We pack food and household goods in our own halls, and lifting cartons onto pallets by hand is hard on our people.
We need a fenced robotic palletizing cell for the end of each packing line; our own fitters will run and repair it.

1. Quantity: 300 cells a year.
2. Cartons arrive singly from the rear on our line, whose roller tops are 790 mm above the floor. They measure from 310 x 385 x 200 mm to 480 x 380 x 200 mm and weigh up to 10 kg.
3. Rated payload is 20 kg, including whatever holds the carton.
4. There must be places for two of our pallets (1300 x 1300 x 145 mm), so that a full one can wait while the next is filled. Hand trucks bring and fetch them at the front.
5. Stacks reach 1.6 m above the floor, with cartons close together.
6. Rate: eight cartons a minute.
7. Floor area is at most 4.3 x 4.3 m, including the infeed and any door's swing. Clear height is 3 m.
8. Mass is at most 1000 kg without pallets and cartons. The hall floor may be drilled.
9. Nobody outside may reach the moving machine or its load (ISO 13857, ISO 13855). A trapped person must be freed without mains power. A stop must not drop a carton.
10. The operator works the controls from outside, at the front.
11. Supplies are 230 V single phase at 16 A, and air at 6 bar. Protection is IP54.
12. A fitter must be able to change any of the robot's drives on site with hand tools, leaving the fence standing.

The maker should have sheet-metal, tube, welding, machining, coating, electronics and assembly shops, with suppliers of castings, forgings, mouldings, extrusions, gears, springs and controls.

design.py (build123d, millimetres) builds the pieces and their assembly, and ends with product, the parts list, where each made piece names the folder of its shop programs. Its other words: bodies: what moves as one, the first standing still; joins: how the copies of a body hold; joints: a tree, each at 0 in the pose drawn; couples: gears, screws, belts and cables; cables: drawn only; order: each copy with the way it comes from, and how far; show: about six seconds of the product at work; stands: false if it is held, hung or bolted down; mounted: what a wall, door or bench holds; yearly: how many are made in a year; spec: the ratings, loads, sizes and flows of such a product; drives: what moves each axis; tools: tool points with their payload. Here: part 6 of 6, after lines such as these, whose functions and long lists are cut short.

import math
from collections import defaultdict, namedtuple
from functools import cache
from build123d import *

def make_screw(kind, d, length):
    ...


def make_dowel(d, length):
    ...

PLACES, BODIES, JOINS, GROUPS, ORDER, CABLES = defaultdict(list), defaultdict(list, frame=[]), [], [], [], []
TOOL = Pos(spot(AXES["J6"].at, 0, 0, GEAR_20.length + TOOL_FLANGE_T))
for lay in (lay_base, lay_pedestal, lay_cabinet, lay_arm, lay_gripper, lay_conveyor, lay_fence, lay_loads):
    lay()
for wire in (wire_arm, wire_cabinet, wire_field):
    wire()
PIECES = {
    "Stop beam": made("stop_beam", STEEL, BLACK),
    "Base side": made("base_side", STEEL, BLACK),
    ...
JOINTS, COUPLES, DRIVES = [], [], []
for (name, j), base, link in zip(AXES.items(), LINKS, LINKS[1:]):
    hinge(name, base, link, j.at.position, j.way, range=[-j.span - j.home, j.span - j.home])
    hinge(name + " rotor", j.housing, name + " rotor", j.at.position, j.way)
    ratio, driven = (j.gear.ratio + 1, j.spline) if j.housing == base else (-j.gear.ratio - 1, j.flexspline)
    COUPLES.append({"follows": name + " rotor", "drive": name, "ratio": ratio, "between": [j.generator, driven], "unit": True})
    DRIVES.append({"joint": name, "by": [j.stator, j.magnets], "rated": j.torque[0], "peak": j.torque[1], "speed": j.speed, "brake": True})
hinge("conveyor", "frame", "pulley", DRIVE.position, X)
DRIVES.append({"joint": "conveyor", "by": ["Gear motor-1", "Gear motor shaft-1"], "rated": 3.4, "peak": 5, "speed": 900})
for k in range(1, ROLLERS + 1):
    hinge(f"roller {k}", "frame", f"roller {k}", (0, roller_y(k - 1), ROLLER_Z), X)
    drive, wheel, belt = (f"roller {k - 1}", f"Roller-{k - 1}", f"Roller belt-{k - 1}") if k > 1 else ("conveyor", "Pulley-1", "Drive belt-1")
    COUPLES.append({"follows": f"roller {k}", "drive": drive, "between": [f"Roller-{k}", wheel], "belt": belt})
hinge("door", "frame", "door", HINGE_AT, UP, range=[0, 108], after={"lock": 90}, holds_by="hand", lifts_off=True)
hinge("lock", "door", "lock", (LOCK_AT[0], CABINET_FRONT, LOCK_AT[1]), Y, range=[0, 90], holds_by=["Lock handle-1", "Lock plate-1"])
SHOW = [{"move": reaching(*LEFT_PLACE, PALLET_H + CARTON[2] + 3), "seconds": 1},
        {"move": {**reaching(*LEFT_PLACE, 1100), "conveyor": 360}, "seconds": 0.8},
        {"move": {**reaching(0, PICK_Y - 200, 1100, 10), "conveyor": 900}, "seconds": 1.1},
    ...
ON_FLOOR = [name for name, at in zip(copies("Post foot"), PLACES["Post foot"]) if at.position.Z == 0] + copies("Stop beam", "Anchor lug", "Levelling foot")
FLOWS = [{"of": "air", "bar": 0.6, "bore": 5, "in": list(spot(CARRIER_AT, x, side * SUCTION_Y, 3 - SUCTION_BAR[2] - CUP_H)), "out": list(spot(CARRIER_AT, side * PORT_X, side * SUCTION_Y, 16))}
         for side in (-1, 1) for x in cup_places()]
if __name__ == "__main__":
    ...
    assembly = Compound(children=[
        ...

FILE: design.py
        *[at * make_screw("Cap", 6, 60) for at in PLACES["Cap screw M6x60"]],  # Cap screw M6x60
        *[at * make_screw("Cap", 8, 25) for at in PLACES["Cap screw M8x25"]],  # Cap screw M8x25
        *[at * make_screw("Cap", 8, 30) for at in PLACES["Cap screw M8x30"]],  # Cap screw M8x30
        *[at * make_screw("Cap", 10, 30) for at in PLACES["Cap screw M10x30"]],  # Cap screw M10x30
        *[at * make_screw("Cap", 12, 30) for at in PLACES["Cap screw M12x30"]],  # Cap screw M12x30
        *[at * make_screw("Cap", 12, 40) for at in PLACES["Cap screw M12x40"]],  # Cap screw M12x40
        *[at * make_screw("Cap", 16, 55) for at in PLACES["Cap screw M16x55"]],  # Cap screw M16x55
        *[at * make_screw("Countersunk", 3, 8) for at in PLACES["Countersunk screw M3x8"]],  # Countersunk screw M3x8
        *[at * make_screw("Countersunk", 4, 10) for at in PLACES["Countersunk screw M4x10"]],  # Countersunk screw M4x10
        *[at * make_screw("Countersunk", 5, 12) for at in PLACES["Countersunk screw M5x12"]],  # Countersunk screw M5x12
        *[at * make_dowel(3, 12) for at in PLACES["Dowel 3x12"]],  # Dowel 3x12
        *[at * make_dowel(4, 20) for at in PLACES["Dowel 4x20"]],  # Dowel 4x20
        *[at * make_dowel(5, 12) for at in PLACES["Dowel 5x12"]],  # Dowel 5x12
        *[at * make_dowel(6, 14) for at in PLACES["Dowel 6x14"]],  # Dowel 6x14
        *[at * make_dowel(8, 45) for at in PLACES["Dowel 8x45"]],  # Dowel 8x45
        *[at * make_screw("Hex", 8, 16) for at in PLACES["Hex screw M8x16"]],  # Hex screw M8x16
        *[at * make_screw("Set", 4, 8) for at in PLACES["Set screw M4x8"]],  # Set screw M4x8
        *[at * make_screw("Set", 4, 16) for at in PLACES["Set screw M4x16"]],  # Set screw M4x16
        *[at * make_screw("Set", 5, 10) for at in PLACES["Set screw M5x10"]],  # Set screw M5x10
    ])

product = {
    "name": "Fenced two-pallet palletizing cell",
    "yearly": 300,
    "pieces": PIECES,
    "bodies": dict(BODIES),
    # Screws are of class 10.9 in the arm and 8.8 elsewhere, with a locking patch on the thread where they have no locking nut. Cups and air fittings go in
    # with thread sealant, and the gears' faces with flange sealant. Patch and sealants are not among the joins
    # The earth studs are clinched into their sheets
    "joins": JOINS,
    "joints": JOINTS,
    "couples": COUPLES,
    # The conveyor's drive is the pulley's: 60 W at 150 turns a minute move the cartons at 0.39 m/s. Its belt lies inside the fence;
    # the round belts between the rollers pull less than 75 N, and slip.
    "drives": DRIVES,
    # The rated load includes the gripper.
    "tools": [{"on": "Tool flange-1", "at": list(TOOL.position), "payload_kg": 20}],
    # Rails
    #   230 V 16 A, on 1.5 mm2 throughout: inlet, isolator on the desk, breaker C16; from there to the 24 V supply, and through the terminals to the arm controller. Both stay on at a stop.
    #   Earth: from the inlet to a stud of its own in the cabinet's floor, from a second stud to the earth terminals, and from these to the controller, the 24 V supply,
    #   the arm's base socket, and by straps to door and hatch.
    #   48 V for the motors, 60 A: arm controller, both contactors in series, base plug, and on from drive board to drive board through the hollow shafts, on 6 mm2
    #   as far as the fuse of 20 A in the elbow, which guards the wrist's 2.5 mm2. The controller plans its moves within the 2880 W of this rail.
    #   48 V in the same harness, each limited to 3 A in the controller and apart from the motors' rail: LOGIC, never switched, for boards, encoders and gripper;
    #   SAFE A through the first contactor and SAFE B through the second. The CAN bus runs with them. The cores are loose, fine-stranded PTFE wires, which lie side by side as they twist.
    #   The base plug's four large poles take 48 V, its return, earth and LOGIC, and its four small ones the safe lines and the bus; air has a port of its own.
    #   24 V 10 A, on 1.5 mm2 as far as the circuit protector, and on to the terminals. Its channels: conveyor drive 6 A, on 1 mm2, through both contactors; and on 0.5 mm2
    #   safety controller 2 A; touch screen 2 A; I/O module with tower light and fan 2 A; network switch with the release battery's charger 1 A; sensors 1 A; each pair of curtains 1 A.
    #   12 V, and twice 5 V and 3.3 V: made on each drive board from LOGIC, for its gate drivers, for its controller with the motor's encoder and the gauge, and for its monitor.
    # Drivers and inputs
    #   Each joint's motor (29 A rated and 42 A at peak in J1 to J3, on 4 mm2; 9 A at peak in J4 to J6), brake, two encoders and torque gauge have each their own lead to a socket of that joint's board.
    #   The gripper's valve block hangs on the end of the harness, on LOGIC and the bus, behind the tool plug; the air tube runs beside the harness from the service unit.
    #   Its valve is open without current, and its check valve keeps the vacuum, so that a carton stays on the cups at a stop.
    #   The conveyor drive feeds the gear motor (24 V 4 A) through the terminals; the pallet and carton sensors, the tower light, the fan, the bay selector
    #   and the start button are on the I/O module; the touch screen is on the network switch.
    # Stop
    #   The stop button, the reset button, both pairs of light curtains and the controller's safe outputs are on the safety controller, on two channels.
    #   No curtain is ever muted: the bays are open to each other behind the pedestal, so either curtain stops arm and conveyor, also for a pallet change. They start again only
    #   by the reset button, which stands outside with both bays in view. The bay selector only tells the program which pallet is new.
    #   At a stop the controller brakes the arm on its path, and the safety controller drops both contactors at rest, after 0.5 s at most, or within 0.04 s if a joint leaves its ramp.
    #   That opens the motors' rail and the conveyor's feed, and both safe lines. On each board SAFE A switches the gate drivers' supply and the brake's return,
    #   and SAFE B enables the gate drivers and feeds the brake's coil: either alone takes the torque off and lets the springs close the brake, with no program in the way,
    #   and no motor can feed either line back.
    # Safe limits
    #   Each joint's position has two channels from code ring to cabinet: the board's controller reads the motor's head, and its monitor the output's, each with its own lead,
    #   regulators and transceiver. Each sends its own telegram with counter and checksum (EN 50325-5); a late, stale or differing one stops the arm.
    #   Arm and load keep 120 from the fence's mesh and 80 from the hood's (ISO 13857), and come to rest behind SAFE_Y, 528 behind the beams (ISO 13855).
    #   No part of the arm rises above 2900, under the ceiling at 3000.
    #   Before FULL_SPEED_Y, 960 behind them, J1 is held to 60 and J2 and J3 to 30 degrees a second: with the rated load they then stand within SLOW_STOP, on the brakes alone too.
    # Brake release
    #   The release switch on the desk opens both contactors' coils, so that the motors' rail stays dead, and puts the release battery on LOGIC and both safe lines, with or without mains.
    #   Each board then opens its brake while its torque gauge feels a push against the load or across it, and shorts its windings above 5 degrees a second:
    #   one person moves the arm by hand, and it stays where it is let go.
    # Each lead is drawn as one round cable with all its cores, and without the ties that hold it to posts, rails and legs
    "cables": CABLES,
    "order": GROUPS + ORDER,
    "show": SHOW,
    "stands": False,
    "mounted": ON_FLOOR,
    # The mass is an estimate for the cell without pallets and cartons.
    "spec": {"grams": 935000, "volts": 230, "watts": 3400, "ip": 54, "flows": FLOWS},
}
